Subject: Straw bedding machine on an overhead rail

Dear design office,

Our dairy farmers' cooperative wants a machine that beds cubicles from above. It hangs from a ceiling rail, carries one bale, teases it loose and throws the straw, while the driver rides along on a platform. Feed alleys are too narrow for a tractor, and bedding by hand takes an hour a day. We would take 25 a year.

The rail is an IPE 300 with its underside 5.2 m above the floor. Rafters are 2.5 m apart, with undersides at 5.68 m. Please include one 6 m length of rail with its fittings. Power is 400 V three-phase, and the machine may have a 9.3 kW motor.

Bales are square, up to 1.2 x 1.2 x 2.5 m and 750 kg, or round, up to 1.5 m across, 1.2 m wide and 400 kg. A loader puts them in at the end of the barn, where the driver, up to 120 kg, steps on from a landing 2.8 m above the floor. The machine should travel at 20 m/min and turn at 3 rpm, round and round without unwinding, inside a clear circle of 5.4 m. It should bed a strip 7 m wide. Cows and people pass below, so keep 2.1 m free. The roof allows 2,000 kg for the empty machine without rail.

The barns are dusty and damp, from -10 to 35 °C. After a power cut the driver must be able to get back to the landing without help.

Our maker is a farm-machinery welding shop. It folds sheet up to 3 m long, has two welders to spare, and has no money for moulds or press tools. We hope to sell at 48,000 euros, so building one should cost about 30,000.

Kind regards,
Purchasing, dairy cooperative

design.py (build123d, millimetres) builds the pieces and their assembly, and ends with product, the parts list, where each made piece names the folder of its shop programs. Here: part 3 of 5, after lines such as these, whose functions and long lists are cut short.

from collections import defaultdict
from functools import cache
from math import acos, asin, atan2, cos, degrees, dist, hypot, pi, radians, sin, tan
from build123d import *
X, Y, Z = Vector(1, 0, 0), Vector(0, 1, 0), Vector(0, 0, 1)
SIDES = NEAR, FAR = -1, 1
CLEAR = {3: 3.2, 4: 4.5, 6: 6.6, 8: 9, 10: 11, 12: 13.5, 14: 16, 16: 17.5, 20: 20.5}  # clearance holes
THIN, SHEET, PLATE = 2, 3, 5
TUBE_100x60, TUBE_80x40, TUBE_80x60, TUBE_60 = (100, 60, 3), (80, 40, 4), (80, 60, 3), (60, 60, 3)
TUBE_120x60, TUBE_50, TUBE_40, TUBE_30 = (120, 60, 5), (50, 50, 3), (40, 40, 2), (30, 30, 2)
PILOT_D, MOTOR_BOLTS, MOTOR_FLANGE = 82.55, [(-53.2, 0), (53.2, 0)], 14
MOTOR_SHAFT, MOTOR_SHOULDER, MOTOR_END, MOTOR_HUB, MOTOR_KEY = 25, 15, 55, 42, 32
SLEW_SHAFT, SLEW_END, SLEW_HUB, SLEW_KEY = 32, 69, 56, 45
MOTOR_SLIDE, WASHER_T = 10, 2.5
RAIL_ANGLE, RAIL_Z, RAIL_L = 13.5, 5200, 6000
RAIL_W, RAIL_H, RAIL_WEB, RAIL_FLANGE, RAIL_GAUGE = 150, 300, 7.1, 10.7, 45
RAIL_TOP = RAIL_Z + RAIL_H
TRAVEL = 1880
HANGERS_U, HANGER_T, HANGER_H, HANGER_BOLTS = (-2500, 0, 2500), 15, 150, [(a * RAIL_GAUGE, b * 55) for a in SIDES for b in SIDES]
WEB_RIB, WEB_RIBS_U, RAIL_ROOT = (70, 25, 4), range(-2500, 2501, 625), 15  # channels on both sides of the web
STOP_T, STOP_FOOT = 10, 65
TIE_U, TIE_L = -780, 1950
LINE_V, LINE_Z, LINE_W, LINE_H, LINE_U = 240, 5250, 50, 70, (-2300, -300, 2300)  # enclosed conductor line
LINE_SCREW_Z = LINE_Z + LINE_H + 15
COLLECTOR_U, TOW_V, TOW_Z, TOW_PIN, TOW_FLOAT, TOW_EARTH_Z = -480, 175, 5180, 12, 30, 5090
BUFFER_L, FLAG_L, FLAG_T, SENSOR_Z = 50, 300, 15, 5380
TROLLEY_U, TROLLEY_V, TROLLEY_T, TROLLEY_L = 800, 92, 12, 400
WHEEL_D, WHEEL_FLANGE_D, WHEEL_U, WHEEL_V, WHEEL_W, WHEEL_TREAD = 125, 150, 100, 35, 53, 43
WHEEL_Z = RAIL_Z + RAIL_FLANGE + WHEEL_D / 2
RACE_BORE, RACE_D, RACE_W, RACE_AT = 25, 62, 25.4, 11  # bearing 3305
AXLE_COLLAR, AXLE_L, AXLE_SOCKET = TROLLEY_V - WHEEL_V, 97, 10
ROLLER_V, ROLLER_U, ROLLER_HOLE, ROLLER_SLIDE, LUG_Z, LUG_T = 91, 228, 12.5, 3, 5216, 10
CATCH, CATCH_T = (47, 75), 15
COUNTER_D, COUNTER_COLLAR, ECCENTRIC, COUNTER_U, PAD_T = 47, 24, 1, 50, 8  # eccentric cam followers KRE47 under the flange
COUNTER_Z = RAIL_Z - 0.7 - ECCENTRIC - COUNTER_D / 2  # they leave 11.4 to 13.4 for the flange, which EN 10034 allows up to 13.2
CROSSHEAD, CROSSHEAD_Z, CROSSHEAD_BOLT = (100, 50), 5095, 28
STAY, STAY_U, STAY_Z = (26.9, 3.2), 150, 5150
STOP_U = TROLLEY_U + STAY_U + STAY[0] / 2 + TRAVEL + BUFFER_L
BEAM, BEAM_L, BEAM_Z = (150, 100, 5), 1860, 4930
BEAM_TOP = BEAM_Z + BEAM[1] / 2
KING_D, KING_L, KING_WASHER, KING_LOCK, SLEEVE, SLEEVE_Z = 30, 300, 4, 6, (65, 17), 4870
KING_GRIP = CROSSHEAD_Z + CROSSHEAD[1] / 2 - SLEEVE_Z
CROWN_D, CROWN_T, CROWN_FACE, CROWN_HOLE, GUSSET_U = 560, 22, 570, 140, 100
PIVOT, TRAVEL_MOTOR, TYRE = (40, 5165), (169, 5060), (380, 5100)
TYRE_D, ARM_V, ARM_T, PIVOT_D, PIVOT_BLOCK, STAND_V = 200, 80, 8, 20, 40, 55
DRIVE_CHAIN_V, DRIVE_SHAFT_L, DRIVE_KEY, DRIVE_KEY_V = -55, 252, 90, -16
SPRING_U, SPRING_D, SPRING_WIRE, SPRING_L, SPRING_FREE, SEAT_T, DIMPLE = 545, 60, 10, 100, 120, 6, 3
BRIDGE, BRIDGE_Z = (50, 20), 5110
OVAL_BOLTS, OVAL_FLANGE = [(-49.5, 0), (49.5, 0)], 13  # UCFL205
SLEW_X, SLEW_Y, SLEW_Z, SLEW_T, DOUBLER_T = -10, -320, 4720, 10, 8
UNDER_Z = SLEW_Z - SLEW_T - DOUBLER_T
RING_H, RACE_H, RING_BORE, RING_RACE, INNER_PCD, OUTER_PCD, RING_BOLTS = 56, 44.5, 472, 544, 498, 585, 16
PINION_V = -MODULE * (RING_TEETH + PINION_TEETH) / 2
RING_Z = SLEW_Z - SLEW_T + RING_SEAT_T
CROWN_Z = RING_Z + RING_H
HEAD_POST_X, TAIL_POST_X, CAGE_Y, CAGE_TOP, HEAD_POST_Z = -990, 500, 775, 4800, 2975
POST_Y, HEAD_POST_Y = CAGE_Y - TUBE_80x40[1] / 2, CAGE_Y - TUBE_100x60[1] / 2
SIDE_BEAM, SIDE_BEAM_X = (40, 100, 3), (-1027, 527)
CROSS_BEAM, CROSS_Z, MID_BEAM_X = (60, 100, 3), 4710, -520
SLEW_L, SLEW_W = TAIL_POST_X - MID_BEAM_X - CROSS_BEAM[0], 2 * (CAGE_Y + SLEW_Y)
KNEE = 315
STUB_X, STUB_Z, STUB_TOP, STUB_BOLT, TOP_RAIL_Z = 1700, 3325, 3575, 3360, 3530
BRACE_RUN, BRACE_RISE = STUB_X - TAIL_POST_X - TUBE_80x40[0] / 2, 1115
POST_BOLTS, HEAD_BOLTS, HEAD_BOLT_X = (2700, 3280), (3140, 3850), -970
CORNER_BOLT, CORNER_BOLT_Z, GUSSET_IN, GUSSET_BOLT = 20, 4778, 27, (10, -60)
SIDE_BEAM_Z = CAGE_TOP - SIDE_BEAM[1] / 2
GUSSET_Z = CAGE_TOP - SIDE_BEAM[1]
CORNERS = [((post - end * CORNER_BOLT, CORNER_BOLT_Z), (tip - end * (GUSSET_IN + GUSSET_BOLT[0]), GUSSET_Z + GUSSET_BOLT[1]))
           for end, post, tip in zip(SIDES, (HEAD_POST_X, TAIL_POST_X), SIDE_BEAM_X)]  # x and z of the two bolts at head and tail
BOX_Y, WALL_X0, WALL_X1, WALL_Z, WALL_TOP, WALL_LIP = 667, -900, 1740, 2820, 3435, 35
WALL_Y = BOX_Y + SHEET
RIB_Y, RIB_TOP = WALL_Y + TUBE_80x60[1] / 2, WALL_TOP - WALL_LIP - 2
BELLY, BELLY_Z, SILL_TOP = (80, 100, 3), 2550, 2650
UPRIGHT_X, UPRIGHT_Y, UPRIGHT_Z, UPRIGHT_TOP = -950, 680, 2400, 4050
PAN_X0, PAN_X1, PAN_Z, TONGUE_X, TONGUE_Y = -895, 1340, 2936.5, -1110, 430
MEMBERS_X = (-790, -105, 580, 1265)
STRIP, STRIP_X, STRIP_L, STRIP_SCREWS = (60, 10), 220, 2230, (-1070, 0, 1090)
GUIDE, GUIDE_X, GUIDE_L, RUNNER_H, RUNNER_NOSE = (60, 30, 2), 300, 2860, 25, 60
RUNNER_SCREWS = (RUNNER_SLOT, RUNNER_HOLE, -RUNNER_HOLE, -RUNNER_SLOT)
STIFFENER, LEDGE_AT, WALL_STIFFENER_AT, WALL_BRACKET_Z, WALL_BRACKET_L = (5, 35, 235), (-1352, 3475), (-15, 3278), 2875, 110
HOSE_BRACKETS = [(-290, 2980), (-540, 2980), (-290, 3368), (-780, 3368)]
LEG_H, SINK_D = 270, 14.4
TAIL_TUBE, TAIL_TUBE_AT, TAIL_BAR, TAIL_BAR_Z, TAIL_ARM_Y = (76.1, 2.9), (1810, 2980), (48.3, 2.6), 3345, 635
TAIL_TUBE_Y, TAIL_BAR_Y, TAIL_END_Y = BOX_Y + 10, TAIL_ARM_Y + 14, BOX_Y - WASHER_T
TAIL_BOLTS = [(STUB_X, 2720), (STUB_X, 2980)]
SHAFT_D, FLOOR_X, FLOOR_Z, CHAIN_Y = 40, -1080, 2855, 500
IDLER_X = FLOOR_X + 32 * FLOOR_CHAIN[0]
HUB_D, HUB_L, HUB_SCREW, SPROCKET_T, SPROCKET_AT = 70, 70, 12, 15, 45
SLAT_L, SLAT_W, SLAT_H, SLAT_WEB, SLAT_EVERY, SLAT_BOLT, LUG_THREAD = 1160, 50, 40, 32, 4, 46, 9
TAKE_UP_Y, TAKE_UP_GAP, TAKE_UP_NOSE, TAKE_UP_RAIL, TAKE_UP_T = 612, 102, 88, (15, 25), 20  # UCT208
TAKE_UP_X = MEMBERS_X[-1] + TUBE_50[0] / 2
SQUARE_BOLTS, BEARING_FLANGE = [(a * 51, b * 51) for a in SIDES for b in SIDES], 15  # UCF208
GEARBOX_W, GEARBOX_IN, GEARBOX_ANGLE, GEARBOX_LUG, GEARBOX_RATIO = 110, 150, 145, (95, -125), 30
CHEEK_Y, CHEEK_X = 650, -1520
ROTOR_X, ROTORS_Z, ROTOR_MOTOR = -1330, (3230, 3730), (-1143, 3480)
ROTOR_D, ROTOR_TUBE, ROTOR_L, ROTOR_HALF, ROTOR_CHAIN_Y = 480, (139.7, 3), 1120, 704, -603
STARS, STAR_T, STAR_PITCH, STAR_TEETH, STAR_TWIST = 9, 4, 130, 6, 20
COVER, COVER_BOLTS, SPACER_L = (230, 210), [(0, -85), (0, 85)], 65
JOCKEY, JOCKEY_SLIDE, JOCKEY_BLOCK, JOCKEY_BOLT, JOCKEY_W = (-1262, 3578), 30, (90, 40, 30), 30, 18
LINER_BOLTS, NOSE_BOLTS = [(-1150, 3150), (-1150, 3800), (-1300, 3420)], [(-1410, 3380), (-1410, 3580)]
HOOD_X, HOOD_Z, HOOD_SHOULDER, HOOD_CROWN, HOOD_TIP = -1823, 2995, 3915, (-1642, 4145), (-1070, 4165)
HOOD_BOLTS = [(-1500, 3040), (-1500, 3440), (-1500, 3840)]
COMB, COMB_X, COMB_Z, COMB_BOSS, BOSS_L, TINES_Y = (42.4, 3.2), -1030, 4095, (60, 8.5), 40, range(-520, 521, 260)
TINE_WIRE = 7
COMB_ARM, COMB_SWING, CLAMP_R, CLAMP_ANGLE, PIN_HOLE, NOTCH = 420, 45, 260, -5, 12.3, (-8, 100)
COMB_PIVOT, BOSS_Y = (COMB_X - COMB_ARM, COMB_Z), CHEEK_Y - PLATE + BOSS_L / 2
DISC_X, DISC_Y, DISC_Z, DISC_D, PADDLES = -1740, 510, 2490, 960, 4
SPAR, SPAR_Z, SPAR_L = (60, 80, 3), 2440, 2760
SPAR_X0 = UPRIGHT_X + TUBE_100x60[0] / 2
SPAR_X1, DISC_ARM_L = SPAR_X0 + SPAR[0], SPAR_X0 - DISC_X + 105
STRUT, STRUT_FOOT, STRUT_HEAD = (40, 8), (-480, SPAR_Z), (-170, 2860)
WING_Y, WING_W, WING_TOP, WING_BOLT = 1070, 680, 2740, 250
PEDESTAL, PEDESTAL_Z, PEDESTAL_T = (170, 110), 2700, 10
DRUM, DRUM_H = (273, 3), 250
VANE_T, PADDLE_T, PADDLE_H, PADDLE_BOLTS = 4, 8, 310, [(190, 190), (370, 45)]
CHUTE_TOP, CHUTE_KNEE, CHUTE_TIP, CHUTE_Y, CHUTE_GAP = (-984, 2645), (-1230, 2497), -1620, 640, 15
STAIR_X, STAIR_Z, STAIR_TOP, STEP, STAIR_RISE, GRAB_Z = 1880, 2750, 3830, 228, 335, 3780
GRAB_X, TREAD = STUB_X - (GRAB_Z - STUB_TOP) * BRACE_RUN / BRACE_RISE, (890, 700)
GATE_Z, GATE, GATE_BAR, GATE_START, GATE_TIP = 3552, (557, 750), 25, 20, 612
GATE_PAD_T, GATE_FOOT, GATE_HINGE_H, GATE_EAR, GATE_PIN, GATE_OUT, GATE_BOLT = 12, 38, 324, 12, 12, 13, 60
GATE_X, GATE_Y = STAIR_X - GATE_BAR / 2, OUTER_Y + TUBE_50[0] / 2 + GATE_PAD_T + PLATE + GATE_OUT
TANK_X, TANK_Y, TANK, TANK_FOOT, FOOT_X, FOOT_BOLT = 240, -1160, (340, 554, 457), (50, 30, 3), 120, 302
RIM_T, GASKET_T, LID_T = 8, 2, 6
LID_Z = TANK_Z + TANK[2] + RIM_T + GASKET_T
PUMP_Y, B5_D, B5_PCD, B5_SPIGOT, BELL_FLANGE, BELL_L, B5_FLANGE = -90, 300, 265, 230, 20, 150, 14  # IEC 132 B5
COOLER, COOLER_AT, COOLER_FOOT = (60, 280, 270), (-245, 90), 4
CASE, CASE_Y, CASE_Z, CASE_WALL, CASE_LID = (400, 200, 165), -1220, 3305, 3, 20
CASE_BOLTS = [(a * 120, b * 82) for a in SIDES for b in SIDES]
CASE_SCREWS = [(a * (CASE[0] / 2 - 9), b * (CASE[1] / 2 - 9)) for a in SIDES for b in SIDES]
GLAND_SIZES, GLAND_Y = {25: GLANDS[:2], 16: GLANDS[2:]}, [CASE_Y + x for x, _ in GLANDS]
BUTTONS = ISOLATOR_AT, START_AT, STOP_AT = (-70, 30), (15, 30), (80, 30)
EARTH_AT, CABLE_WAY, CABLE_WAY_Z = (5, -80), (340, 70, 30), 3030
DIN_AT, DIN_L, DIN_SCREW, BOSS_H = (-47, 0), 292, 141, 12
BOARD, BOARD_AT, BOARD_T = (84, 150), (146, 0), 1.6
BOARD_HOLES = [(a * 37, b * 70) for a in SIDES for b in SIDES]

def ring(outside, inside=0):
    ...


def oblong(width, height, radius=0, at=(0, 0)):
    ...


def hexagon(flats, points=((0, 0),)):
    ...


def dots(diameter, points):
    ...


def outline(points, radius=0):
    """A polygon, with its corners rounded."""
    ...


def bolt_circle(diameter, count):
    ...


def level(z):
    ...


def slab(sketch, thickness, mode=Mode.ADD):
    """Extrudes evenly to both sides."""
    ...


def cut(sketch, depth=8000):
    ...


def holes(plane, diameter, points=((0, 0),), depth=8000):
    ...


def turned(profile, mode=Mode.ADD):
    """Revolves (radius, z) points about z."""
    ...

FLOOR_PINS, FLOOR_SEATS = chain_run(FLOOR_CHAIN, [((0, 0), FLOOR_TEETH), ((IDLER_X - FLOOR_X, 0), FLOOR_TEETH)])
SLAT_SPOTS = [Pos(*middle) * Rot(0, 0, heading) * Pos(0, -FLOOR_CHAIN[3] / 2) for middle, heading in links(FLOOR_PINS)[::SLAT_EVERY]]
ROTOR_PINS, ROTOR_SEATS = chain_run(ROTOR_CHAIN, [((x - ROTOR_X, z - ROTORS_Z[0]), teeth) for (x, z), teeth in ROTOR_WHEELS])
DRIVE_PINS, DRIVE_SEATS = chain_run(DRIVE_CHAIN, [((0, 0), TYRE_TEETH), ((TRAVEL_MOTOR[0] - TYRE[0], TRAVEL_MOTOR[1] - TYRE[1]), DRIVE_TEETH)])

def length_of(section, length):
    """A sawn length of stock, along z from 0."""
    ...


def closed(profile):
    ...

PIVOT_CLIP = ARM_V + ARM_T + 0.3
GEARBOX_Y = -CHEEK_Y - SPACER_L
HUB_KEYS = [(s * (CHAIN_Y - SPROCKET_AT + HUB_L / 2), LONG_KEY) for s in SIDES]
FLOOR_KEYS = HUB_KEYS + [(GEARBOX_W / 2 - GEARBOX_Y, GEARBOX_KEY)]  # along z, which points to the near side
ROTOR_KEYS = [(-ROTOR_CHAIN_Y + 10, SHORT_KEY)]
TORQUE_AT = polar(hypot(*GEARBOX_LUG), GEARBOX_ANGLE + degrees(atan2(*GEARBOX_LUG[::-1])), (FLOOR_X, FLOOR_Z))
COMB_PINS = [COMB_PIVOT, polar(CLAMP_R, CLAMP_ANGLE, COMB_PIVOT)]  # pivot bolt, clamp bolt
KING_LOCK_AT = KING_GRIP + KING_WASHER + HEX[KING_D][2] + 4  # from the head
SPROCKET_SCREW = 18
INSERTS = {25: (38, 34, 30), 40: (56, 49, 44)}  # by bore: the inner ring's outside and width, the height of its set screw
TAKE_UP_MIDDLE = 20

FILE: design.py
def make_gate_hinge():
    foot, back = STAIR_X + TUBE_50[0] / 2 - GATE_X, -GATE_OUT - PLATE
    reach = foot + GATE_FOOT / 2
    with BuildPart() as p:
        slab(oblong(GATE_FOOT, PLATE, at=(foot, back + PLATE / 2)), GATE_HINGE_H)
        for s in SIDES:
            z = s * (GATE_HINGE_H - GATE_EAR) / 2
            slab(level(z) * ring(28), GATE_EAR)
            slab(level(z) * oblong(reach, -back, at=(reach / 2, back / 2)), GATE_EAR)
        holes(Plane.XY, GATE_PIN + 0.1)
        holes(Plane.XZ, CLEAR[8], [(foot, s * GATE_BOLT) for s in SIDES])
    return p.part


def make_gate_leaf():  # two of its bars run on as tongues, which shut against the inner stair post
    width, height = GATE
    middle, pane, barrel = GATE_START + width / 2, (height - 3 * GATE_BAR) / 2, GATE_HINGE_H - 2 * GATE_EAR - 0.2
    with BuildPart() as p:
        slab(Plane.YZ * oblong(width, height, 4, at=(middle, 0)), GATE_BAR)
        for s in SIDES:
            cut(Plane.YZ * oblong(width - 2 * GATE_BAR, pane, at=(middle, s * (pane + GATE_BAR) / 2)))
        for z in (0, (GATE_BAR - height) / 2):
            slab(Plane.YZ * oblong(60, GATE_BAR, at=(GATE_TIP - 30, z)), GATE_BAR)
        slab(Plane.YZ * oblong(GATE_START + 4, barrel, at=(GATE_START / 2 + 2, 0)), 12)
        slab(ring(24), barrel)
        slab(ring(GATE_PIN), barrel + 20)
    return p.part


def make_control_case():
    width, height, depth = CASE
    with BuildPart() as p:
        extrude(oblong(width, height, 8), depth)
        extrude(level(CASE_WALL) * oblong(width - 2 * CASE_WALL, height - 2 * CASE_WALL, 5), depth, mode=Mode.SUBTRACT)
        extrude(dots(14, CASE_SCREWS), depth)
        extrude(dots(9, BOARD_SEATS + DIN_SEATS), BOSS_H)
        holes(level(depth), 4, CASE_SCREWS, 2 * 14)
        holes(level(BOSS_H), 3, BOARD_SEATS, 2 * 8)
        holes(level(BOSS_H), 4, DIN_SEATS, 2 * 10)
        holes(Plane.XY, CLEAR[6], CASE_BOLTS + [EARTH_AT])
        for size, points in GLAND_SIZES.items():
            holes(Plane.XZ.offset(height / 2), size + 0.4, points, 20)
    return p.part


BOARD_SEATS = [(BOARD_AT[0] + x, BOARD_AT[1] + y) for x, y in BOARD_HOLES]
DIN_SEATS = [(DIN_AT[0] + s * DIN_SCREW, DIN_AT[1]) for s in SIDES]


def make_control_lid():
    with BuildPart() as p:
        extrude(oblong(*CASE[:2], 8), CASE_LID)
        extrude(oblong(CASE[0] - 2 * CASE_WALL, CASE[1] - 2 * CASE_WALL, 5), CASE_LID - CASE_WALL, mode=Mode.SUBTRACT)
        extrude(dots(14, CASE_SCREWS), CASE_LID)
        holes(Plane.XY, CLEAR[4], CASE_SCREWS)
        holes(Plane.XY, 22.3, BUTTONS)
    return p.part


def make_stop_button():
    with BuildPart() as p:
        turned(closed([(11, -50), (11, 0), (15, 0), (15, 12), (9, 12), (9, 20), (20, 20), (20, 28), (12, 34)]))
    return p.part


def make_start_button():
    with BuildPart() as p:
        turned(closed([(11, -50), (11, 0), (15, 0), (15, 12), (12, 12), (12, 10)]))
    return p.part


def make_cable_lug():
    with BuildPart() as p:
        extrude(ring(12), 1)
        extrude(oblong(14, 6, at=(11, 0)), 1)
        extrude(oblong(9, 6, at=(13.5, 0)), 6)
        holes(Plane.XY, 6.4)
    return p.part


def make_edge_trim():
    grown = lambda by: oblong(CABLE_WAY[0] + 2 * by, CABLE_WAY[1] + 2 * by, CABLE_WAY[2] + by)
    with BuildPart() as p:
        slab(grown(6), SHEET + 4)
        cut(grown(7) - grown(0), SHEET)
        cut(grown(-2))
    return p.part


def make_isolator():
    with BuildPart() as p:
        turned(closed([(11, -50), (11, 0), (28, 0), (28, 12)]))
        extrude(oblong(64, 64, 4), 4)
        extrude(oblong(12, 52, 4), 32)
    return p.part


def make_switch_nut():
    return length_of(ring(30, 22), 6)


def tube_plug(diameter, wall):
    with BuildPart() as p:
        turned(closed([(diameter / 2 - wall - 1, -10), (diameter / 2 - wall, -8), (diameter / 2 - wall, 0), (diameter / 2, 0), (diameter / 2 - 1, 3)]))
    return p.part


def cable_gland(size, bore):
    with BuildPart() as p:
        turned(closed([(size / 2, -9), (size / 2, 0), (size / 2 + 1.5, 0), (size / 2 + 1.5, size - 3), (size / 2 - 2.5, size + 3)]))
        extrude(hexagon(size + 5), 6)
        holes(Plane.XY, bore)
    return p.part


def make_din_rail():
    edge = [(12.5, 1), (12.5, 7.5), (17.5, 7.5), (17.5, 6.5), (13.5, 6.5), (13.5, 0)]
    with BuildPart() as p:
        slab(Plane.YZ * outline(edge + [(-y, z) for y, z in edge[::-1]]), DIN_L)
        holes(Plane.XY, CLEAR[4], [(s * DIN_SCREW, 0) for s in SIDES])
    return p.part


def din_module(name):
    _, width, height, depth = MODULES[name]
    with BuildPart() as p:
        extrude(level(3) * oblong(width, height), depth - 20)
        extrude(level(3) * oblong(width, 45), depth)
        cut(Plane.YZ * oblong(35, 1, at=(0, 7)))
        cut(Plane.YZ * oblong(33.6, 14))
    return p.part


MODULES = {"Breaker": (-100, 72, 85, 70), "Line contactor": (-40.5, 45, 85, 92), "Contactor": (5.5, 45, 125, 92), "Supply breaker": (47, 36, 85, 70),
           "Power supply": (86, 40, 110, 100), "Safety relay": (118, 22.5, 100, 100), "Earth terminal": (133, 5.2, 60, 44)}  # along the rail; width, height, depth


BALE, BALE_X = (2500, 1200, 650), 450


def make_bale():
    with BuildPart() as p:
        extrude(oblong(*BALE[:2]), BALE[2])
        fillet(p.edges(), 70)
    return p.part


# ---------------------------------------------------------------- where the copies stand, how they are joined, and in what order

AT, SPOT, BODIES, JOINS = defaultdict(list), {}, defaultdict(list), []
LEG_Z = SILL_TOP - TUBE_80x40[1] - LEG_H
SET_DOWN = Pos(0, 0, PLATE - LEG_Z)


def place(body, piece, *spots):
    """Sets copies of a piece on a body, and gives their names."""
    names = [f"{piece}-{len(AT[piece]) + k + 1}" for k in range(len(spots))]
    spots = [SET_DOWN * spot for spot in spots]
    AT[piece] += spots
    SPOT.update(zip(names, spots))
    BODIES[body] += names
    return names


def seat(x, y, z, way, along=None):
    """A place whose z points this way."""
    way = Vector(way)
    return Location(Plane(origin=(x, y, z), x_dir=along if along is not None else Y if abs(way.X) > 0.99 else X, z_dir=way))


def both(x, y, z):
    return [Pos(x, s * y, z) for s in SIDES]


FLIP = Rot(180, 0, 0)


def its_axis(copy):
    return Plane(SPOT[copy]).z_dir


def outward(copy):
    return Y if SPOT[copy].position.Y > 0 else -Y


def put(copies, way, travel=150, by=None):
    """The steps that bring copies in from this way, which may depend on the copy; by gives the further moves round a corner."""
    if by:
        return [{"put": [copy], "path": [list(move) for move in (travel * way(copy), *by(copy))]} for copy in copies]
    ways = defaultdict(list)
    for copy in copies:
        ways[tuple(round(v, 6) + 0 for v in (way(copy) if callable(way) else way))].append(copy)
    return [{"put": names, "from": list(each), "travel": travel} for each, names in ways.items()]


def weld(copies, way, *onto, travel=150):
    """Brings copies in and fillet-welds them (MAG); several partners in a list share the copies out in consecutive runs."""
    for partners in onto:
        partners = [partners] if isinstance(partners, str) else partners
        JOINS.extend([copy, partners[k * len(partners) // len(copies)], "weld"] for k, copy in enumerate(copies))
    return put(copies, way, travel)


def crush_tubes(size, length, tubes, spots):
    return weld(place("frame", f"Crush tube {size}x{length}", *spots), its_axis, tubes, travel=length + 5)


def through(x, y, heights, sides=SIDES):
    return [seat(x, s * y, z, s * Y) for s in sides for z in heights]


def plugs(piece, tube, *spots, body="frame"):
    names = place(body, piece, *spots)
    JOINS.extend([name, tube, "press"] for name in names)
    return put(names, its_axis, 20)


def aside(name, first, steps, way, travel=300):
    """Builds a group on the bench, and brings it in."""
    return [{"group": name, "steps": [{"put": first}, *steps]}, *put(["@" + name], way, travel)]


def bolt(body, size, length, spots, grip=None, kind="Bolt", by=None, nuts_by=None):
    """Bolts whose heads bear at these places, with lock nuts if there is a grip."""
    steps = put(place(body, f"{kind} M{size}x{length}", *spots), its_axis, length + 2, by)
    if grip:
        steps += put(place(body, f"Lock nut M{size}", *[spot * Pos(0, 0, -grip) * FLIP for spot in spots]), its_axis, length - grip + 2, nuts_by)
    return steps


def set_screw(body, hub, z, shaft):
    return put(place(body, "Set screw", hub * seat(0, shaft / 2 + 8, z, Y)), its_axis, 20)


def bearing_unit(housing, on, turning, spot):
    return put(place(on, housing, spot) + place(turning, housing + " ring", spot), Plane(spot).z_dir, 200)


def motor(name, on, turning, spot, shaft=None):
    return place(on, name, spot) + place(turning, name + " shaft", shaft or spot)


TRACK = Pos(SLEW_X, SLEW_Y, 0) * Rot(0, 0, RAIL_ANGLE)
V, U = Plane(TRACK).x_dir, Plane(TRACK).y_dir


def track(v, u, z, turn=0):
    return TRACK * Pos(v, u, z) * Rot(0, 0, turn)


def sideways(copy):
    return V if (SPOT[copy].position - TRACK.position).dot(V) > 0 else -V


def off_the_web(copy):
    return [100 * sideways(copy)]


def facing(side):
    return 90 - 90 * side


def fit_hanger(u):
    tube = place("rail", "Rail hanger", track(0, u, RAIL_TOP + HANGER_T))
    flanges = place("rail", "Hanger flange", track(0, u, RAIL_TOP + HANGER_T) * FLIP, track(0, u, RAIL_TOP + HANGER_T + HANGER_H))
    return [*aside("hanger " + tube[0][-1], tube, weld(flanges, its_axis, tube), Z),
            *bolt("rail", 16, 50, [track(a, u + b, RAIL_TOP + HANGER_T) for a, b in HANGER_BOLTS], HANGER_T + RAIL_FLANGE, by=off_the_web, nuts_by=off_the_web)]


def fit_rail():
    rail = place("rail", "Rail", track(0, 0, RAIL_Z))
    ribs = place("rail", "Web rib", *[track(s * RAIL_WEB / 2, u, RAIL_Z + RAIL_H / 2, facing(s)) for s in SIDES for u in WEB_RIBS_U])
    flags = place("rail", "Limit flag", *[track(-(RAIL_WEB + FLAG_T) / 2 - WEB_RIB[1], s * (TROLLEY_U + TRAVEL - FLAG_L / 3), SENSOR_Z) for s in SIDES])
    tie_spots = [track(s * RAIL_GAUGE, TIE_U, RAIL_TOP + TUBE_30[1] / 2, facing(s)) for s in SIDES]
    ties = place("rail", "Side tie", *tie_spots)
    return [
        {"put": rail}, *weld(ribs, sideways, rail), *weld(flags, -V, [ribs[0], ribs[len(WEB_RIBS_U) - 1]]),
        *[step for u in HANGERS_U for step in fit_hanger(u)],
        *[step for tie, spot in zip(ties, tie_spots)
          for step in aside("tie " + tie[-1], [tie], weld(place("rail", "Tie crush tube", spot, spot * Pos(TIE_L - 50, 0, 0)), Z, tie), Z)],
        *bolt("rail", 10, 55, [track(s * RAIL_GAUGE, TIE_U, RAIL_TOP + TUBE_30[1]) for s in SIDES], TUBE_30[1] + RAIL_FLANGE, nuts_by=off_the_web),
        *put(place("rail", "Line bracket", *[track(RAIL_GAUGE, u, RAIL_TOP) for u in LINE_U]), Z, 250),
        *bolt("rail", 10, 30, [track(RAIL_GAUGE, u, RAIL_TOP + PLATE) for u in LINE_U], PLATE + RAIL_FLANGE),
        *put(place("rail", "Conductor line", track(LINE_V, 0, LINE_Z)), -Z),
        *bolt("rail", 8, 20, [TRACK * seat(LINE_V + LINE_W / 2 + 5 + PLATE, u, LINE_SCREW_Z, X) for u in LINE_U])]


def fit_end_stops():
    back = STOP_U + STOP_T / 2
    return [
        *put(place("rail", "End stop", *[track(0, s * back, RAIL_Z, facing(s)) for s in SIDES]), -Z),
        *bolt("rail", 12, 40, [track(t * RAIL_GAUGE, s * (back + STOP_FOOT), RAIL_Z - STOP_T) * FLIP for s in SIDES for t in SIDES], STOP_T + RAIL_FLANGE, nuts_by=off_the_web),
        *put(place("rail", "Buffer", *[TRACK * seat(0, s * STOP_U, STAY_Z, -s * Y) for s in SIDES]), its_axis, 40),
        *put(place("rail", "Lock nut M10", *[TRACK * seat(0, s * (STOP_U + STOP_T), STAY_Z, s * Y) for s in SIDES]), its_axis, 30)]


def fit_wheel(side, u):
    name = f"wheel {len(AT['Trolley wheel']) + 1}"
    hub, inward = TRACK * seat(side * WHEEL_V, u, WHEEL_Z, side * X), -side * V
    race = hub * Pos(0, 0, RACE_AT)
    return [
        *aside(name, place(name, "Trolley wheel", hub), [
            *put(place(name, "Wheel bearing", race) + place("carriage", "Wheel bearing ring", race), inward, 40),
            *put(place(name, "Circlip 62", race * FLIP), inward, 20),
            *put(place("carriage", "Wheel axle", hub), -inward, 60),
            *put(place("carriage", "Circlip 25", race * FLIP), inward, 20)], inward, 45),
        *put(place("carriage", "Lock nut M20", hub * Pos(0, 0, AXLE_COLLAR + TROLLEY_T)), -inward, 35)]


def fit_trolley(end):
    middle, outer, steps = end * TROLLEY_U, TROLLEY_V + TROLLEY_T, []
    crosshead = place("carriage", "Crosshead", track(0, middle, CROSSHEAD_Z))
    for s in SIDES:
        plate = place("carriage", "Trolley plate", track(s * (TROLLEY_V + TROLLEY_T / 2), middle, WHEEL_Z))
        lugs = [track(s * ROLLER_V, middle + t * ROLLER_U, LUG_Z, facing(s)) for t in SIDES]
        catches = place("carriage", "Drop lug", *[track(s * TROLLEY_V, middle + t * (TROLLEY_L - CATCH_T) / 2, LUG_Z, facing(s)) for t in SIDES])
        pad = TRACK * seat(s * (TROLLEY_V - PAD_T), middle, COUNTER_Z, s * X)
        rollers = [pad * Pos(t * COUNTER_U, 0, 0) * Rot(0, 0, facing(s)) * Pos(0, ECCENTRIC, 0) for t in SIDES]
        steps += aside("trolley side " + plate[0][-1], plate, [
            *weld(catches, -s * V, plate), *weld(place("carriage", "Roller lug", *lugs), Z, plate, catches), *weld(place("carriage", "Roller pad", pad), -s * V, plate),
            *put(place("carriage", "Guide roller", *lugs), -Z, 40),
            *put(place("carriage", "Fine nut M12", *[lug * Pos(0, 0, LUG_T) for lug in lugs]), Z, 30),
            *put(place("carriage", "Counter roller", *rollers), -s * V, 45),
            *put(place("carriage", "Fine nut M20", *[roller * Pos(0, 0, PAD_T + TROLLEY_T) for roller in rollers]), s * V, 25),
            *[step for t in SIDES for step in fit_wheel(s, middle + t * WHEEL_U)]], s * V)
        steps += bolt("carriage", 16, 40, [TRACK * seat(s * outer, middle + t * CROSSHEAD_BOLT, CROSSHEAD_Z, s * X) for t in SIDES])
    steps += put(place("carriage", "Trolley stay", *[TRACK * seat(-TROLLEY_V, middle + t * STAY_U, STAY_Z, X) for t in SIDES]), -Z)
    steps += bolt("carriage", 16, 240, [TRACK * seat(outer, middle + t * STAY_U, STAY_Z, X) for t in SIDES], 2 * outer, "Stay bolt")
    head = track(0, middle, SLEEVE_Z + KING_GRIP)
    king, pin = place("carriage", "King bolt", head), place("carriage", "Spring pin", head * Pos(0, 0, -KING_LOCK_AT))
    JOINS.append([*pin, *king, "press"])
    return [*aside("trolley " + crosshead[0][-1], crosshead, steps, Z), *put(king, Z, 500),
            *put(place("carriage", "Washer M30", track(0, middle, SLEEVE_Z) * FLIP), -Z, 60),
            *put(place("carriage", "Castle nut M30", track(0, middle, SLEEVE_Z - KING_WASHER) * FLIP), -Z, 60), *put(pin, end * U, 60),
            *put(place("carriage", "Limit switch", TRACK * seat(-outer, middle, SENSOR_Z, -X)), -V, 90)]


def across_rail(v, at, side=1):
    return TRACK * seat(v, *at, side * X)


TRAVEL_MOTOR_SPOT = across_rail(-ARM_V - ARM_T, TRAVEL_MOTOR) * Rot(0, 0, 180)


def fit_oval_bearing(spot):
    return [*bearing_unit("Oval bearing", "arm", "tyre", spot),
            *bolt("arm", 14, 40, [spot * Pos(*at, OVAL_FLANGE) for at in OVAL_BOLTS], ARM_T + OVAL_FLANGE)]

def fit_traction_drive():
    bridge = place("arm", "Arm bridge", track(0, SPRING_U, BRIDGE_Z))
    axle = across_rail(0, TYRE) * Rot(0, 0, DRIVE_SEATS[0])
    wheel, small = axle * Pos(0, 0, DRIVE_CHAIN_V), across_rail(DRIVE_CHAIN_V, TRAVEL_MOTOR) * Rot(0, 0, DRIVE_SEATS[1])
    steps = weld(place("arm", "Drive arm", *[track(s * (ARM_V + ARM_T / 2), *PIVOT) for s in SIDES]), sideways, bridge)
    steps += put(motor("Travel motor", "arm", "travel motor", TRAVEL_MOTOR_SPOT, small * Pos(0, 0, -ARM_V - ARM_T - DRIVE_CHAIN_V)), -V)
    steps += put(place("arm", "Washer M12", *[TRAVEL_MOTOR_SPOT * Pos(*at, ARM_T) for at in MOTOR_BOLTS]), V, 60)
    steps += bolt("arm", 12, 45, [TRAVEL_MOTOR_SPOT * Pos(*at, ARM_T + WASHER_T) for at in MOTOR_BOLTS], WASHER_T + ARM_T + MOTOR_FLANGE)
    steps += put(place("travel motor", "Travel sprocket", small), V, 40) + set_screw("travel motor", small, SPROCKET_SCREW, MOTOR_SHAFT)
    bearings = [across_rail(s * (ARM_V + ARM_T), TYRE, s) for s in SIDES]
    steps += fit_oval_bearing(bearings[0])
    steps += put(place("tyre", "Tyre sprocket", wheel), Z, 200) + put(place("tyre", "Drive tyre", axle), Z, 200)
    steps += aside("tyre shaft", place("tyre", "Tyre shaft", axle), put(place("tyre", "Key 8x90", axle * Pos(0, 0, DRIVE_KEY_V)), Plane(axle).x_dir, 10), V)
    steps += fit_oval_bearing(bearings[1]) + [step for spot in bearings for step in set_screw("tyre", spot, INSERTS[25][2], MOTOR_SHAFT)]
    steps += set_screw("tyre", wheel, SPROCKET_SCREW, MOTOR_SHAFT) + set_screw("tyre", axle, 38, MOTOR_SHAFT)
    steps += [{"put": place("arm", "Travel chain", across_rail(DRIVE_CHAIN_V, TYRE)), "in_place": "wound"}]
    top = BEAM_TOP + 2 * SEAT_T + SPRING_L
    return [
        *put(place("carriage", "Tyre spring", track(0, SPRING_U, BEAM_TOP + SEAT_T)), Z),
        *put(place("arm", "Spring seat", track(0, SPRING_U, top) * FLIP), Z),
        *aside("drive arm", bridge, steps, Z),
        *put(place("carriage", "Pivot pin", across_rail(0, PIVOT)), V, 220),
        *set_screw("carriage", across_rail(0, PIVOT), 0, PIVOT_D - 0.06),
        *put(place("carriage", "Circlip 20", *[across_rail(s * PIVOT_CLIP, PIVOT, s) for s in SIDES]), its_axis, 20),
        *put(place("arm", "Nut M16", track(0, SPRING_U, BRIDGE_Z + BRIDGE[1])), Z),
        *bolt("arm", 16, 70, [track(0, SPRING_U, top - DIMPLE + 70)])]


SLEW_MOTOR_SPOT = track(PINION_V, 0, CROWN_Z + CROWN_T, 90) * FLIP


def fit_end_screw(body, motor_spot, hub=MOTOR_HUB):
    top = motor_spot * Pos(0, 0, MOTOR_SHOULDER + hub)
    return put(place(body, "End washer", top), its_axis, 30) + bolt(body, 8, 20, [top * Pos(0, 0, PLATE)])


def fit_slew_drive():
    centre, shaft = track(0, 0, RING_Z), SLEW_MOTOR_SPOT * Rot(0, 0, 90)
    return [*put(place("frame", "Slew ring", centre) + place("carriage", "Slew ring inner", centre), -Z),
            *bolt("carriage", 12, 65, [track(*at, CROWN_Z - RACE_H) * FLIP for at in bolt_circle(INNER_PCD, RING_BOLTS)]),
            *put(motor("Slew motor", "carriage", "pinion", SLEW_MOTOR_SPOT, shaft), Z, 80),
            *bolt("carriage", 12, 35, [SLEW_MOTOR_SPOT * Pos(*at, -MOTOR_FLANGE) * FLIP for at in MOTOR_BOLTS]),
            *put(place("pinion", "Slew pinion", shaft * Pos(0, 0, MOTOR_SHOULDER)), -Z), *fit_end_screw("pinion", shaft, SLEW_HUB)]


EARTH_SPOT = across_rail(TOW_V + PLATE / 2, (COLLECTOR_U, TOW_EARTH_Z))


def fit_carriage():
    foot, flank = CROWN_Z + CROWN_T, BEAM[0] / 2
    beam, crown = place("carriage", "Load beam", track(0, 0, BEAM_Z)), place("carriage", "Crown plate", track(0, 0, CROWN_Z))
    cheeks = place("carriage", "Hanger cheek", *[track(s * (flank + ARM_T / 2), 0, foot) for s in SIDES])
    stands = place("carriage", "Pivot stand", *[track(s * STAND_V, *PIVOT) for s in SIDES])
    return aside("carriage", beam, [
        *weld(place("carriage", "King pin sleeve", *[track(0, s * TROLLEY_U, SLEEVE_Z) for s in SIDES]), Z, beam),
        *weld(place("carriage", "Beam cap", *[TRACK * seat(0, s * BEAM_L / 2, BEAM_Z, s * Y) for s in SIDES]), its_axis, beam),
        *weld(cheeks, sideways, beam), *weld(crown, -Z, *cheeks),
        *weld(place("carriage", "Hanger gusset", *[track(s * (flank + ARM_T), t * GUSSET_U, foot, facing(s)) for s in SIDES for t in SIDES]), Z, cheeks, crown),
        *weld(stands + place("carriage", "Spring seat", track(0, SPRING_U, BEAM_TOP)) + place("carriage", "Tow arm", track(0, COLLECTOR_U, BEAM_TOP)), Z, beam),
        *weld(place("carriage", "Pivot block", track(0, *PIVOT)), Z, *stands),
        *fit_traction_drive(), *fit_trolley(NEAR), *fit_trolley(FAR),
        *put(place("carriage", "Toothed lock washer", EARTH_SPOT), V, 30), *put(place("carriage", "Cable lug", EARTH_SPOT * Pos(0, 0, 1)), V, 30),
        *bolt("carriage", 6, 16, [EARTH_SPOT * Pos(0, 0, 2)], PLATE + 2),  # earth stud, on bare steel
        *put(place("collector", "Collector", track(LINE_V, COLLECTOR_U, LINE_Z)), Z),
        *fit_slew_drive()], -U, 4200)


def fit_box():
    walls = place("frame", "Near wall", Pos(0, -BOX_Y, WALL_Z)) + place("frame", "Far wall", Pos(0, BOX_Y, WALL_Z))
    pan, members = place("frame", "Floor pan", Pos(0, 0, PAN_Z)), place("frame", "Cross member", *[Pos(x, 0, PAN_Z - THIN - TUBE_50[1] / 2) for x in MEMBERS_X])
    lugs = place("frame", "Take-up lug", *[Pos(TAKE_UP_X + TAKE_UP_T / 2, s * TAKE_UP_Y, FLOOR_Z) * Rot(0, 0, facing(s)) for s in SIDES])
    rails = place("frame", "Take-up rail", *[seat(TAKE_UP_X + TAKE_UP_T, s * TAKE_UP_Y, FLOOR_Z + t * (TAKE_UP_GAP + TAKE_UP_RAIL[1]) / 2, X) for s in SIDES for t in SIDES])
    ribs, uprights = place("frame", "Wall rib", *both(TAIL_POST_X, RIB_Y, SILL_TOP)), place("frame", "Head upright", *both(UPRIGHT_X, UPRIGHT_Y, UPRIGHT_Z))
    blocks = place("frame", "Wall block", *both(STUB_X, RIB_Y, STUB_BOLT))
    belly = place("frame", "Belly beam", Pos(TAIL_POST_X, 0, SILL_TOP - BELLY[1] / 2))
    head_sill = place("frame", "Head sill", Pos(UPRIGHT_X, 0, SILL_TOP - TUBE_60[1] / 2))
    tail_sill = place("frame", "Tail sill", Pos(STUB_X, 0, SILL_TOP - TUBE_80x40[1] / 2))
    guides = place("frame", "Return guide", *both(GUIDE_X, CHAIN_Y, SILL_TOP + GUIDE[1] / 2))
    leg_foot = Pos(STUB_X, 0, LEG_Z)
    leg = place("frame", "Parking leg", leg_foot)
    near, far = both(ROTOR_X, CHEEK_Y - PLATE / 2, ROTORS_Z[0])
    cheeks = place("frame", "Near cheek", near) + place("frame", "Far cheek", far)
    _, out, length = STIFFENER
    ledges = place("frame", "Stiffener", *[seat(LEDGE_AT[0] - length / 2, s * (CHEEK_Y + out / 2), LEDGE_AT[1], X, Z) for s in SIDES])
    stiffener = place("frame", "Stiffener", Pos(WALL_STIFFENER_AT[0], -WALL_Y - out / 2, WALL_STIFFENER_AT[1] - length / 2))
    on_walls = lambda x, z: [Pos(x, s * WALL_Y, z) * Rot(0, 0, facing(s)) for s in SIDES]
    return pan, [
        *weld(members, -Z, pan), *weld(lugs, X, members[-1]), *weld(rails, X, lugs), *weld(walls, outward, pan, lugs, *members),
        *weld(place("frame", "Track bearer", *[seat(x + TUBE_50[0] / 2, s * (CHAIN_Y + 25), PAN_Z - THIN - TUBE_30[1] / 2, X) for x in MEMBERS_X[:-1] for s in SIDES]),
              -Z, members[:-1], members[1:]),
        *weld(ribs, outward, walls), *weld(blocks, outward, walls),
        *weld(belly, -Z, *ribs), *weld(tail_sill, -Z, *walls), *weld(uprights, -X, walls), *weld(head_sill, -X, *uprights),
        *weld(place("frame", "Head post cap", *both(UPRIGHT_X, UPRIGHT_Y, UPRIGHT_TOP)), Z, uprights),
        *weld(guides, X, head_sill, belly, tail_sill, travel=3000),
        *crush_tubes(6, 30, guides, [Pos(GUIDE_X + x, s * CHAIN_Y, SILL_TOP + GUIDE[1] / 2) for s in SIDES for x in RUNNER_SCREWS]),
        *crush_tubes(16, 60, ribs + uprights, through(TAIL_POST_X, RIB_Y, POST_BOLTS) + through(HEAD_BOLT_X, UPRIGHT_Y, HEAD_BOLTS)),
        *crush_tubes(16, 60, blocks, through(STUB_X, RIB_Y, [STUB_BOLT])),
        *crush_tubes(16, 100, uprights, [seat(UPRIGHT_X, s * UPRIGHT_Y, SPAR_Z, -X) for s in SIDES]),
        *weld(leg, -Z, tail_sill), *weld(place("frame", "Parking foot", leg_foot * FLIP), -Z, leg),
        *weld(cheeks, -X, uprights), *weld(ledges, outward, cheeks), *weld(stiffener, -Y, walls[0]),
        *weld(place("frame", "Wall gusset", *on_walls(WALL_X1 - SHEET / 2, 2 * STUB_BOLT - RIB_TOP)), outward, walls, blocks),
        *weld(place("frame", "Wall bracket", *on_walls(TAIL_POST_X + (TUBE_80x60[0] + WALL_BRACKET_L) / 2, WALL_BRACKET_Z)), outward, walls, ribs),
        *weld(place("frame", "Torque block", Pos(TORQUE_AT[0], -UPRIGHT_Y, TORQUE_AT[1])), -Y, cheeks[0], uprights[0]),
        *weld(place("frame", "Hose bracket", *[Pos(x, -WALL_Y, z) for x, z in HOSE_BRACKETS]), -Y, walls[0]),
        *put(place("frame", "Wear strip", *both(STRIP_X, CHAIN_Y, PAN_Z)), Z),
        *bolt("frame", 6, 20, [spot for x in STRIP_SCREWS for spot in both(STRIP_X + x, CHAIN_Y, PAN_Z + STRIP[1] - 0.5)], STRIP[1] + THIN - 0.5, "Sunk screw",
              nuts_by=lambda copy: [-100 * outward(copy)]),
        *[step for turn in (0, 180)
          for step in put(place("frame", "Return runner", *[Pos(GUIDE_X, s * CHAIN_Y, SILL_TOP + GUIDE[1]) * Rot(0, 0, turn) for s in SIDES]), X, 3000)],
        *bolt("frame", 6, 65, [spot for x in RUNNER_SCREWS for spot in both(GUIDE_X + x, CHAIN_Y, SILL_TOP + GUIDE[1] + RUNNER_H - 0.5)],
              GUIDE[1] + RUNNER_H - 0.5, "Sunk screw")]


def across(x, y, z, turn=0):
    """A place on a shaft across the machine: its z points to the near side."""
    return seat(x, y, z, -Y) * Rot(0, 0, turn)


def fit_sprockets(body, shaft):
    steps = put(place(body, "Key 12x63", *[shaft * Pos(0, 0, z) for z, _ in HUB_KEYS]), Plane(shaft).x_dir, 10)
    for end in (shaft, shaft * FLIP):
        spot = end * Pos(0, 0, CHAIN_Y - SPROCKET_AT)
        hub = place(body, "Sprocket hub", spot)
        steps += aside("sprocket " + hub[0][-1], hub, weld(place(body, "Floor sprocket", end * Pos(0, 0, CHAIN_Y)), its_axis, hub), Plane(end).z_dir, 400)
        steps += set_screw(body, spot, HUB_SCREW, SHAFT_D)
    return steps


def fit_flange_bearings(body, x, z):
    steps = []
    for s in SIDES:
        spot = seat(x, s * CHEEK_Y, z, s * Y, -s * Z)
        steps += bearing_unit("Flange bearing", "frame", body, spot) + set_screw(body, spot, INSERTS[40][2], SHAFT_D)
        steps += bolt("frame", 14, 40, [spot * Pos(*at, BEARING_FLANGE) for at in SQUARE_BOLTS], BEARING_FLANGE + PLATE,
                      nuts_by=lambda copy: [90 * (X if SPOT[copy].position.X > x else -X)])
    return steps


GEARBOX_SPOT = across(FLOOR_X, GEARBOX_Y, FLOOR_Z, GEARBOX_ANGLE)
FLOOR_MOTOR_SPOT = GEARBOX_SPOT * Pos(GEARBOX_IN, 0, GEARBOX_W) * FLIP * Rot(0, 0, 90)


def fit_floor():
    drive, idler = across(FLOOR_X, 0, FLOOR_Z, FLOOR_SEATS[0]), across(IDLER_X, 0, FLOOR_Z, FLOOR_SEATS[1])
    take_ups = []
    for s in SIDES:
        spot = seat(IDLER_X, s * (TAKE_UP_Y + TAKE_UP_MIDDLE), FLOOR_Z, -s * Y)
        take_ups += put(place("frame", "Take-up bearing", spot) + place("idler", "Take-up bearing ring", spot), s * Y)
        take_ups += set_screw("idler", spot, INSERTS[40][2], SHAFT_D)
    chains = place("frame", "Floor chain", *[across(FLOOR_X, s * CHAIN_Y, FLOOR_Z) for s in SIDES])
    slats = [across(FLOOR_X, 0, FLOOR_Z) * spot for spot in SLAT_SPOTS]
    beneath = lambda spot: spot.position.Z < FLOOR_Z - 100 and spot.position.X > FLOOR_X
    lug = GEARBOX_SPOT * Pos(*GEARBOX_LUG, 0)
    return [
        *put(place("frame", "Nut M20", *[seat(TAKE_UP_X + TAKE_UP_T, s * TAKE_UP_Y, FLOOR_Z, X) for s in SIDES]), X),
        *bolt("frame", 20, 160, [seat(IDLER_X - TAKE_UP_NOSE - 160, s * TAKE_UP_Y, FLOOR_Z, -X) for s in SIDES]),
        *aside("idler", place("idler", "Idler shaft", idler), fit_sprockets("idler", idler) + take_ups, X, 450),
        *aside("floor shaft", place("floor", "Floor shaft", drive), fit_sprockets("floor", drive), -X, 600),
        *fit_flange_bearings("floor", FLOOR_X, FLOOR_Z),
        {"put": chains, "in_place": "threaded"},
        *put(place("frame", "Slat", *filter(beneath, slats)), X, 3000),
        *put(place("frame", "Slat", *[spot for spot in slats if not beneath(spot)]), lambda copy: -Plane(SPOT[copy]).y_dir),
        *[step for spot in slats for step in bolt("frame", 8, 16, [spot * seat(0, -PLATE, s * CHAIN_Y + SLAT_BOLT, -Y) for s in SIDES])],
        *put(place("floor", "Key 12x100", drive * Pos(0, 0, FLOOR_KEYS[-1][0])), Z, 10),
        *put(place("frame", "Gearbox", GEARBOX_SPOT) + place("floor", "Gearbox output", drive * Pos(0, 0, -GEARBOX_Y))
             + place("floor motor", "Gearbox input", FLOOR_MOTOR_SPOT), -Y),
        *bolt("frame", 12, 100, [lug * Pos(0, 0, BEARING_FLANGE)], BEARING_FLANGE + SPACER_L + PLATE),
        *put(motor("Floor motor", "frame", "floor motor", FLOOR_MOTOR_SPOT), -Y),
        *bolt("frame", 12, 35, [FLOOR_MOTOR_SPOT * Pos(*at, -MOTOR_FLANGE) * FLIP for at in MOTOR_BOLTS])]


ROTOR_MOTOR_SPOT = seat(ROTOR_MOTOR[0], -CHEEK_Y, ROTOR_MOTOR[1], Y)


def fit_rotor(body, z, turn):
    axis = across(ROTOR_X, 0, z, turn)
    tube, wheel = place(body, "Rotor tube", axis * Pos(0, 0, -ROTOR_L / 2)), axis * Pos(0, 0, -ROTOR_CHAIN_Y)
    stars = place(body, "Rotor star", *[axis * Pos(0, 0, k * STAR_PITCH) * Rot(0, 0, abs(k) * STAR_TWIST) for k in range(-(STARS // 2), STARS // 2 + 1)])
    ends = place(body, "Rotor end", *[end * Pos(0, 0, ROTOR_L / 2) for end in (axis, axis * FLIP)])
    steps = aside(body, tube, [
        *[step for star in stars for step in weld([star], -Y, tube, travel=ROTOR_L)], *weld(ends, outward, tube),
        *weld(place(body, "Rotor shaft", axis), -Y, *ends, travel=2 * ROTOR_HALF),
        *put(place(body, "Key 12x28", axis * Pos(0, 0, ROTOR_KEYS[0][0])), Plane(axis).x_dir, 10),
        *put(place(body, "Rotor sprocket", wheel), -Y), *set_screw(body, wheel, SPROCKET_SCREW, SHAFT_D)], -X, 500)
    covers = [seat(ROTOR_X, s * CHEEK_Y, z, s * Y) for s in SIDES]
    spacers = [cover * Pos(*at) for cover in covers for at in COVER_BOLTS]
    return [*steps, *fit_flange_bearings(body, ROTOR_X, z),
            *put(place("frame", "Spacer", *spacers), outward), *put(place("frame", "Bearing cover", *covers), outward),
            *bolt("frame", 8, 90, [spot * Pos(0, 0, SPACER_L + THIN) for spot in spacers], SPACER_L + THIN + PLATE)]


def fit_jockey():
    block, wheel = seat(JOCKEY[0], PLATE - CHEEK_Y, JOCKEY[1], Y), across(JOCKEY[0], ROTOR_CHAIN_Y, JOCKEY[1], ROTOR_SEATS[2])
    screws = [across(JOCKEY[0] + s * JOCKEY_BOLT, -CHEEK_Y, JOCKEY[1]) for s in SIDES]
    return [*aside("jockey", place("frame", "Jockey block", block), [
                *put(place("frame", "Washer M16", block * Pos(0, 0, JOCKEY_BLOCK[2])), Y, 30),
                *put(place("jockey", "Jockey sprocket", wheel) + place("frame", "Jockey sprocket ring", wheel), Y, 30),
                *bolt("frame", 16, 45, [seat(JOCKEY[0], ROTOR_CHAIN_Y + JOCKEY_W / 2, JOCKEY[1], Y)])], X, 500),
            *put(place("frame", "Washer M10", *screws), -Y, 30), *bolt("frame", 10, 30, [spot * Pos(0, 0, 2) for spot in screws])]


def fit_comb():
    steps = [step for y in TINES_Y for step in put(place("comb", "Spring tine", Pos(COMB_X, y, COMB_Z)), Y, 1400)]
    steps += bolt("comb", 8, 60, [Pos(COMB_X, y, COMB_Z + COMB[0] / 2 + TINE_WIRE) for y in TINES_Y], COMB[0] + TINE_WIRE)
    for s in SIDES:
        arm = place("comb", "Comb arm", Pos(COMB_PIVOT[0], s * (CHEEK_Y - 1.5 * PLATE), COMB_PIVOT[1]))
        steps += aside("comb arm " + arm[0][-1], arm, weld(place("comb", "Comb boss", Pos(COMB_X, s * BOSS_Y, COMB_Z)), s * Y, arm), s * Y, 100)
    steps += bolt("comb", 8, 70, both(COMB_X, BOSS_Y, COMB_Z + COMB_BOSS[0] / 2), COMB_BOSS[0])
    steps += plugs("Tube plug 42", "Comb bar-1", *through(COMB_X, BOSS_Y + BOSS_L / 2, [COMB_Z]), body="comb")
    return [*aside("comb", place("comb", "Comb bar", Pos(COMB_X, 0, COMB_Z)), steps, Vector(NOTCH[0], 0, NOTCH[1]).normalized(), 400),
            *bolt("frame", 12, 30, [seat(x, s * (CHEEK_Y + THIN), z, s * Y) for s in SIDES for x, z in COMB_PINS], THIN + 2 * PLATE)]


def fit_head():
    wheel, inside = across(ROTOR_MOTOR[0], ROTOR_CHAIN_Y, ROTOR_MOTOR[1], ROTOR_SEATS[1]), CHEEK_Y - PLATE
    front, liner = place("frame", "Hood front", Pos(HOOD_X, 0, HOOD_Z)), Pos(ROTOR_X, SPACER_L - inside, ROTORS_Z[0])
    return [
        *fit_rotor("lower rotor", ROTORS_Z[0], ROTOR_SEATS[0]), *fit_rotor("upper rotor", ROTORS_Z[1], ROTOR_SEATS[3]), *fit_jockey(),
        *put(place("frame", "Spacer", *[seat(x, -inside, z, Y) for x, z in LINER_BOLTS + NOSE_BOLTS]), lambda copy: X if SPOT[copy].position.X > ROTOR_X else -X, 400),
        *put(motor("Head motor", "frame", "rotor motor", ROTOR_MOTOR_SPOT, wheel * Pos(0, 0, CHEEK_Y + ROTOR_CHAIN_Y) * FLIP), -Y),
        *bolt("frame", 12, 35, [ROTOR_MOTOR_SPOT * Pos(*at, -MOTOR_FLANGE) * FLIP for at in MOTOR_BOLTS], MOTOR_FLANGE + PLATE),
        *put(place("rotor motor", "Motor sprocket", wheel), Y, 40), *set_screw("rotor motor", wheel, SPROCKET_SCREW, MOTOR_SHAFT),
        {"put": place("frame", "Rotor chain", across(ROTOR_X, ROTOR_CHAIN_Y, ROTORS_Z[0])), "in_place": "wound"},
        *put(place("frame", "Chain liner", liner), X, 700), *put(place("frame", "Liner nose", liner), -X, 400),
        *bolt("frame", 8, 90, [across(x, -CHEEK_Y, z) for x, z in LINER_BOLTS + NOSE_BOLTS], SPACER_L + THIN + PLATE),
        *aside("hood", front, weld(place("frame", "Hood side", *both(HOOD_X, CHEEK_Y + THIN / 2, HOOD_Z)), outward, front), -X, 600),
        *bolt("frame", 8, 20, [seat(x, s * (CHEEK_Y + THIN), z, s * Y) for s in SIDES for x, z in HOOD_BOLTS], THIN + PLATE),
        *fit_comb()]


def fit_tail():
    x, z = TAIL_TUBE_AT
    tube, arms = place("frame", "Tail tube", Pos(x, 0, z)), place("frame", "Tail arm", *both(x, TAIL_ARM_Y, z))
    ends = place("frame", "Tail end plate", *both(x, TAIL_END_Y - PLATE / 2, z))
    packing = lambda at: place("frame", "Washer M12", *through(at[0], TAIL_END_Y, [at[1]]))
    return [
        *aside("tail", tube, [*weld(arms, outward, tube), *weld(place("frame", "Tail bar", Pos(x, 0, TAIL_BAR_Z)), Y, *arms, travel=1400),
                              *weld(ends, outward, tube), *weld(place("frame", "Tail wall", Pos(WALL_X1, 0, SILL_TOP)), -X, *ends),
                              *weld(place("frame", "Tail bar cap", *through(x, TAIL_BAR_Y, [TAIL_BAR_Z])), outward, "Tail bar-1")], X),
        *put(packing(TAIL_BOLTS[0]), X), *put(packing(TAIL_BOLTS[1]), Z),
        *bolt("frame", 12, 30, [seat(a, s * WALL_Y, b, s * Y) for s in SIDES for a, b in TAIL_BOLTS], SHEET + WASHER_T + PLATE)]


def fit_cage():
    plate = place("frame", "Slew plate", Pos(SLEW_X, SLEW_Y, SLEW_Z - SLEW_T))
    doubler = place("frame", "Slew doubler", Pos(SLEW_X, SLEW_Y, UNDER_Z))
    tail_beam, middle_beam = place("frame", "Tail beam", Pos(TAIL_POST_X, 0, CROSS_Z)), place("frame", "Middle beam", Pos(MID_BEAM_X, 0, CROSS_Z))
    head_beam = place("frame", "Head beam", Pos(HEAD_POST_X, 0, CROSS_Z))
    head_posts, tail_posts = place("frame", "Head post", *both(HEAD_POST_X, HEAD_POST_Y, HEAD_POST_Z)), place("frame", "Tail post", *both(TAIL_POST_X, POST_Y, BELLY_Z))
    side_beams = place("frame", "Side beam", *both(SIDE_BEAM_X[0], CAGE_Y + SIDE_BEAM[0] / 2, SIDE_BEAM_Z))
    top_rails = place("frame", "Top rail", *[seat(TAIL_POST_X + TUBE_80x40[0] / 2, s * POST_Y, TOP_RAIL_Z, X) for s in SIDES])
    feet = place("frame", "Brace foot", *both(STUB_X, POST_Y, STUB_Z))
    knees = [seat(HEAD_POST_X, s * (CAGE_Y - TUBE_100x60[1]), CROSS_Z - CROSS_BEAM[1] / 2 - KNEE, (0, -s, 1), (0, -s, -1)) for s in SIDES]
    braces = [seat(STUB_X, s * POST_Y, STUB_TOP, (-BRACE_RUN, 0, BRACE_RISE), (BRACE_RISE, 0, BRACE_RUN)) for s in SIDES]
    steps = [
        *weld(doubler, -Z, plate), *weld(place("frame", "Slew seat", Pos(SLEW_X, SLEW_Y, RING_Z)), Z, plate, doubler), *weld(tail_beam + middle_beam, Z, plate),
        *weld(place("frame", "Slew bearer", Pos(SLEW_X, SLEW_Y + (SLEW_W + CROSS_BEAM[0]) / 2, CROSS_Z) * Rot(0, 0, 90)), Z, plate, tail_beam, middle_beam),
        *weld(tail_posts, outward, tail_beam), *weld(side_beams, outward, tail_posts, middle_beam),
        *weld(head_posts, -X, side_beams), *weld(head_beam, -X, *head_posts),
        *weld(place("frame", "Knee brace", *knees), -X, head_posts, head_beam),
        *weld(place("frame", "Head post cap", *both(HEAD_POST_X, HEAD_POST_Y, CAGE_TOP)), Z, head_posts),
        *weld(place("frame", "Tail post cap", *both(TAIL_POST_X, POST_Y, CAGE_TOP)), Z, tail_posts),
        *weld(top_rails, X, tail_posts), *weld(feet, X, top_rails), *weld(place("frame", "Long brace", *braces), Z, feet, tail_posts),
        *weld(place("frame", "Grab rail boss", seat(GRAB_X, -CAGE_Y, GRAB_Z, -Y)), -Y, "Long brace-1"),
        *crush_tubes(16, 60, head_posts, through(HEAD_BOLT_X, HEAD_POST_Y, HEAD_BOLTS)),
        *crush_tubes(16, 40, tail_posts, through(TAIL_POST_X, POST_Y, POST_BOLTS)), *crush_tubes(16, 40, feet, through(STUB_X, POST_Y, [STUB_BOLT]))]
    JOINS.append([plate[0], side_beams[0], "weld"])
    bolts = []
    for end, x, posts, depth, (upper, lower) in zip(SIDES, SIDE_BEAM_X, (head_posts, tail_posts), (TUBE_100x60[1], TUBE_80x40[1]), CORNERS):
        steps += crush_tubes(10, depth, posts, [seat(a, s * (CAGE_Y - depth / 2), b, -s * Y) for s in SIDES for a, b in (upper, lower)])
        steps += crush_tubes(10, SIDE_BEAM[0], side_beams, through(upper[0], CAGE_Y + SIDE_BEAM[0] / 2, [upper[1]]))
        bolts += bolt("frame", 10, depth + 60, through(upper[0], CAGE_Y + SIDE_BEAM[0], [upper[1]]), depth + SIDE_BEAM[0])
        bolts += bolt("frame", 10, depth + 20, through(lower[0], CAGE_Y + PLATE, [lower[1]]), depth + PLATE)
        steps += weld(place("frame", "Corner plate", *[Pos(x + end * PLATE / 2, s * CAGE_Y, CAGE_TOP) * Rot(0, 0, facing(s)) for s in SIDES]), outward, posts, side_beams)
        steps += weld(place("frame", "Corner gusset", *[spot * Rot(0, 0, facing(-end)) for spot in both(x - end * GUSSET_IN, CAGE_Y + PLATE / 2, GUSSET_Z)]), outward, posts)
    return aside("cage", plate, steps + bolts, Z, 1700)


DISC_MOTOR_SPOTS = [Pos(DISC_X, s * DISC_Y, PEDESTAL_Z) * Rot(0, 0, facing(-s)) for s in SIDES]


def fit_disc(body, side, motor_spot):
    face = Pos(DISC_X, side * DISC_Y, DISC_Z + SHEET)
    disc, drum = place(body, "Disc", face * Pos(0, 0, -SHEET)), place(body, "Disc drum", face)
    lid = place(body, "Drum lid", face * Pos(0, 0, DRUM_H))
    spokes = [face * Rot(0, 0, (k + (side + 1) / 4) * 360 / PADDLES) for k in range(PADDLES)]
    ahead = lambda depth: [spoke * Pos(0, -side * depth, 0) for spoke in spokes]
    leading = lambda copy: -side * Plane(SPOT[copy]).y_dir
    return [
        {"put": motor("Disc motor", "frame", body, motor_spot), "path": [[0, 0, -60], [0, -side * 200, 0]]},
        *bolt("frame", 12, 40, [motor_spot * Pos(*at, PEDESTAL_T) for at in MOTOR_BOLTS], PEDESTAL_T + MOTOR_FLANGE),
        *aside(body, disc, [
            *weld(drum, Z, disc), *weld(place(body, "Disc vane", *spokes), Z, disc, drum, travel=300), *weld(lid, Z, drum),
            *weld(place(body, "Disc hub", motor_spot * Pos(0, 0, MOTOR_SHOULDER)), Z, lid),
            *put(place(body, "Paddle", *ahead((VANE_T + PADDLE_T) / 2)), leading, 60), *put(place(body, "Paddle clamp", *ahead(VANE_T + PADDLE_T)), leading, 60),
            *bolt(body, 8, 30, [spot * seat(r, 0, z, -side * Y) for spot in ahead(1.5 * VANE_T + PADDLE_T) for r, z in PADDLE_BOLTS], 2 * VANE_T + PADDLE_T)], Z),
        *fit_end_screw(body, motor_spot)]


def fit_spreader():
    spar = place("frame", "Spreader spar", Pos(SPAR_X0 + SPAR[0] / 2, 0, SPAR_Z))
    arms = place("frame", "Disc arm", *[seat(SPAR_X0, s * DISC_Y, SPAR_Z, -X) for s in SIDES])
    heels = place("frame", "Spreader heel", *[seat(SPAR_X1, s * DISC_Y, SPAR_Z, X) for s in SIDES])
    heel_bar = place("frame", "Heel bar", Pos(STRUT_FOOT[0], 0, SPAR_Z))
    run, drop = STRUT_FOOT[0] - STRUT_HEAD[0], STRUT_FOOT[1] - STRUT_HEAD[1]
    struts = [seat(STRUT_HEAD[0], s * (WALL_Y + STRUT[1] / 2), STRUT_HEAD[1], (run, 0, drop), (drop, 0, -run)) for s in SIDES]
    legs = place("frame", "Pedestal leg", *[spot for t in SIDES for spot in both(DISC_X + t * (PEDESTAL[0] / 2 - 10), DISC_Y, SPAR_Z + TUBE_100x60[1] / 2)])
    knee = Pos(CHUTE_KNEE[0], 0, CHUTE_KNEE[1])
    chute, ribs = place("frame", "Chute", knee), place("frame", "Chute rib", *[knee * spot for spot in both(0, DISC_Y, 0)])
    return [
        *aside("spreader", spar, [
            *weld(arms, -X, spar), *weld(heels, X, spar), *weld(heel_bar, X, *heels), *weld(place("frame", "Spreader strut", *struts), outward, heel_bar),
            *crush_tubes(16, 60, spar, [seat(SPAR_X0 + SPAR[0] / 2, s * UPRIGHT_Y, SPAR_Z, X) for s in SIDES]),
            *crush_tubes(10, 60, spar, [seat(SPAR_X0 + SPAR[0] / 2, s * WING_Y + t * WING_BOLT, SPAR_Z, X) for s in SIDES for t in SIDES]),
            *weld(place("frame", "Spar cap", *through(SPAR_X0 + SPAR[0] / 2, SPAR_L / 2, [SPAR_Z])), its_axis, spar),
            *weld(place("frame", "Head post cap", *[seat(SPAR_X0 - DISC_ARM_L, s * DISC_Y, SPAR_Z, -X) for s in SIDES]), -X, arms),
            *weld(ribs, Z, arms), *weld(chute, Z, *ribs), *weld(place("frame", "Chute ridge", knee), Z, chute), *weld(legs, Z, arms * 2),
            *weld(place("frame", "Pedestal top", *DISC_MOTOR_SPOTS), Z, legs[:2], legs[2:]),
            *fit_disc("near disc", NEAR, DISC_MOTOR_SPOTS[0]), *fit_disc("far disc", FAR, DISC_MOTOR_SPOTS[1])], -Z, 600),
        *bolt("frame", 16, 180, [seat(SPAR_X0 - TUBE_100x60[0], s * UPRIGHT_Y, SPAR_Z, -X) for s in SIDES], TUBE_100x60[0] + SPAR[0]),
        *bolt("frame", 12, 30, [seat(STRUT_HEAD[0], s * (WALL_Y + STRUT[1]), STRUT_HEAD[1], s * Y) for s in SIDES], STRUT[1] + SHEET,
              nuts_by=lambda copy: [-50 * outward(copy), -300 * Z]),
        *put(place("frame", "Wing", *both(SPAR_X1, WING_Y, SPAR_Z)), outward, 800),
        *bolt("frame", 10, 80, [seat(SPAR_X1 + THIN, s * WING_Y + t * WING_BOLT, SPAR_Z, X) for s in SIDES for t in SIDES], SPAR[0] + THIN)]


LID_TOP = Pos(TANK_X, TANK_Y, LID_Z + LID_T)
PUMP_SPOT, COOLER_SPOT = LID_TOP * Pos(0, PUMP_Y, BELL_FLANGE), LID_TOP * Pos(*COOLER_AT)
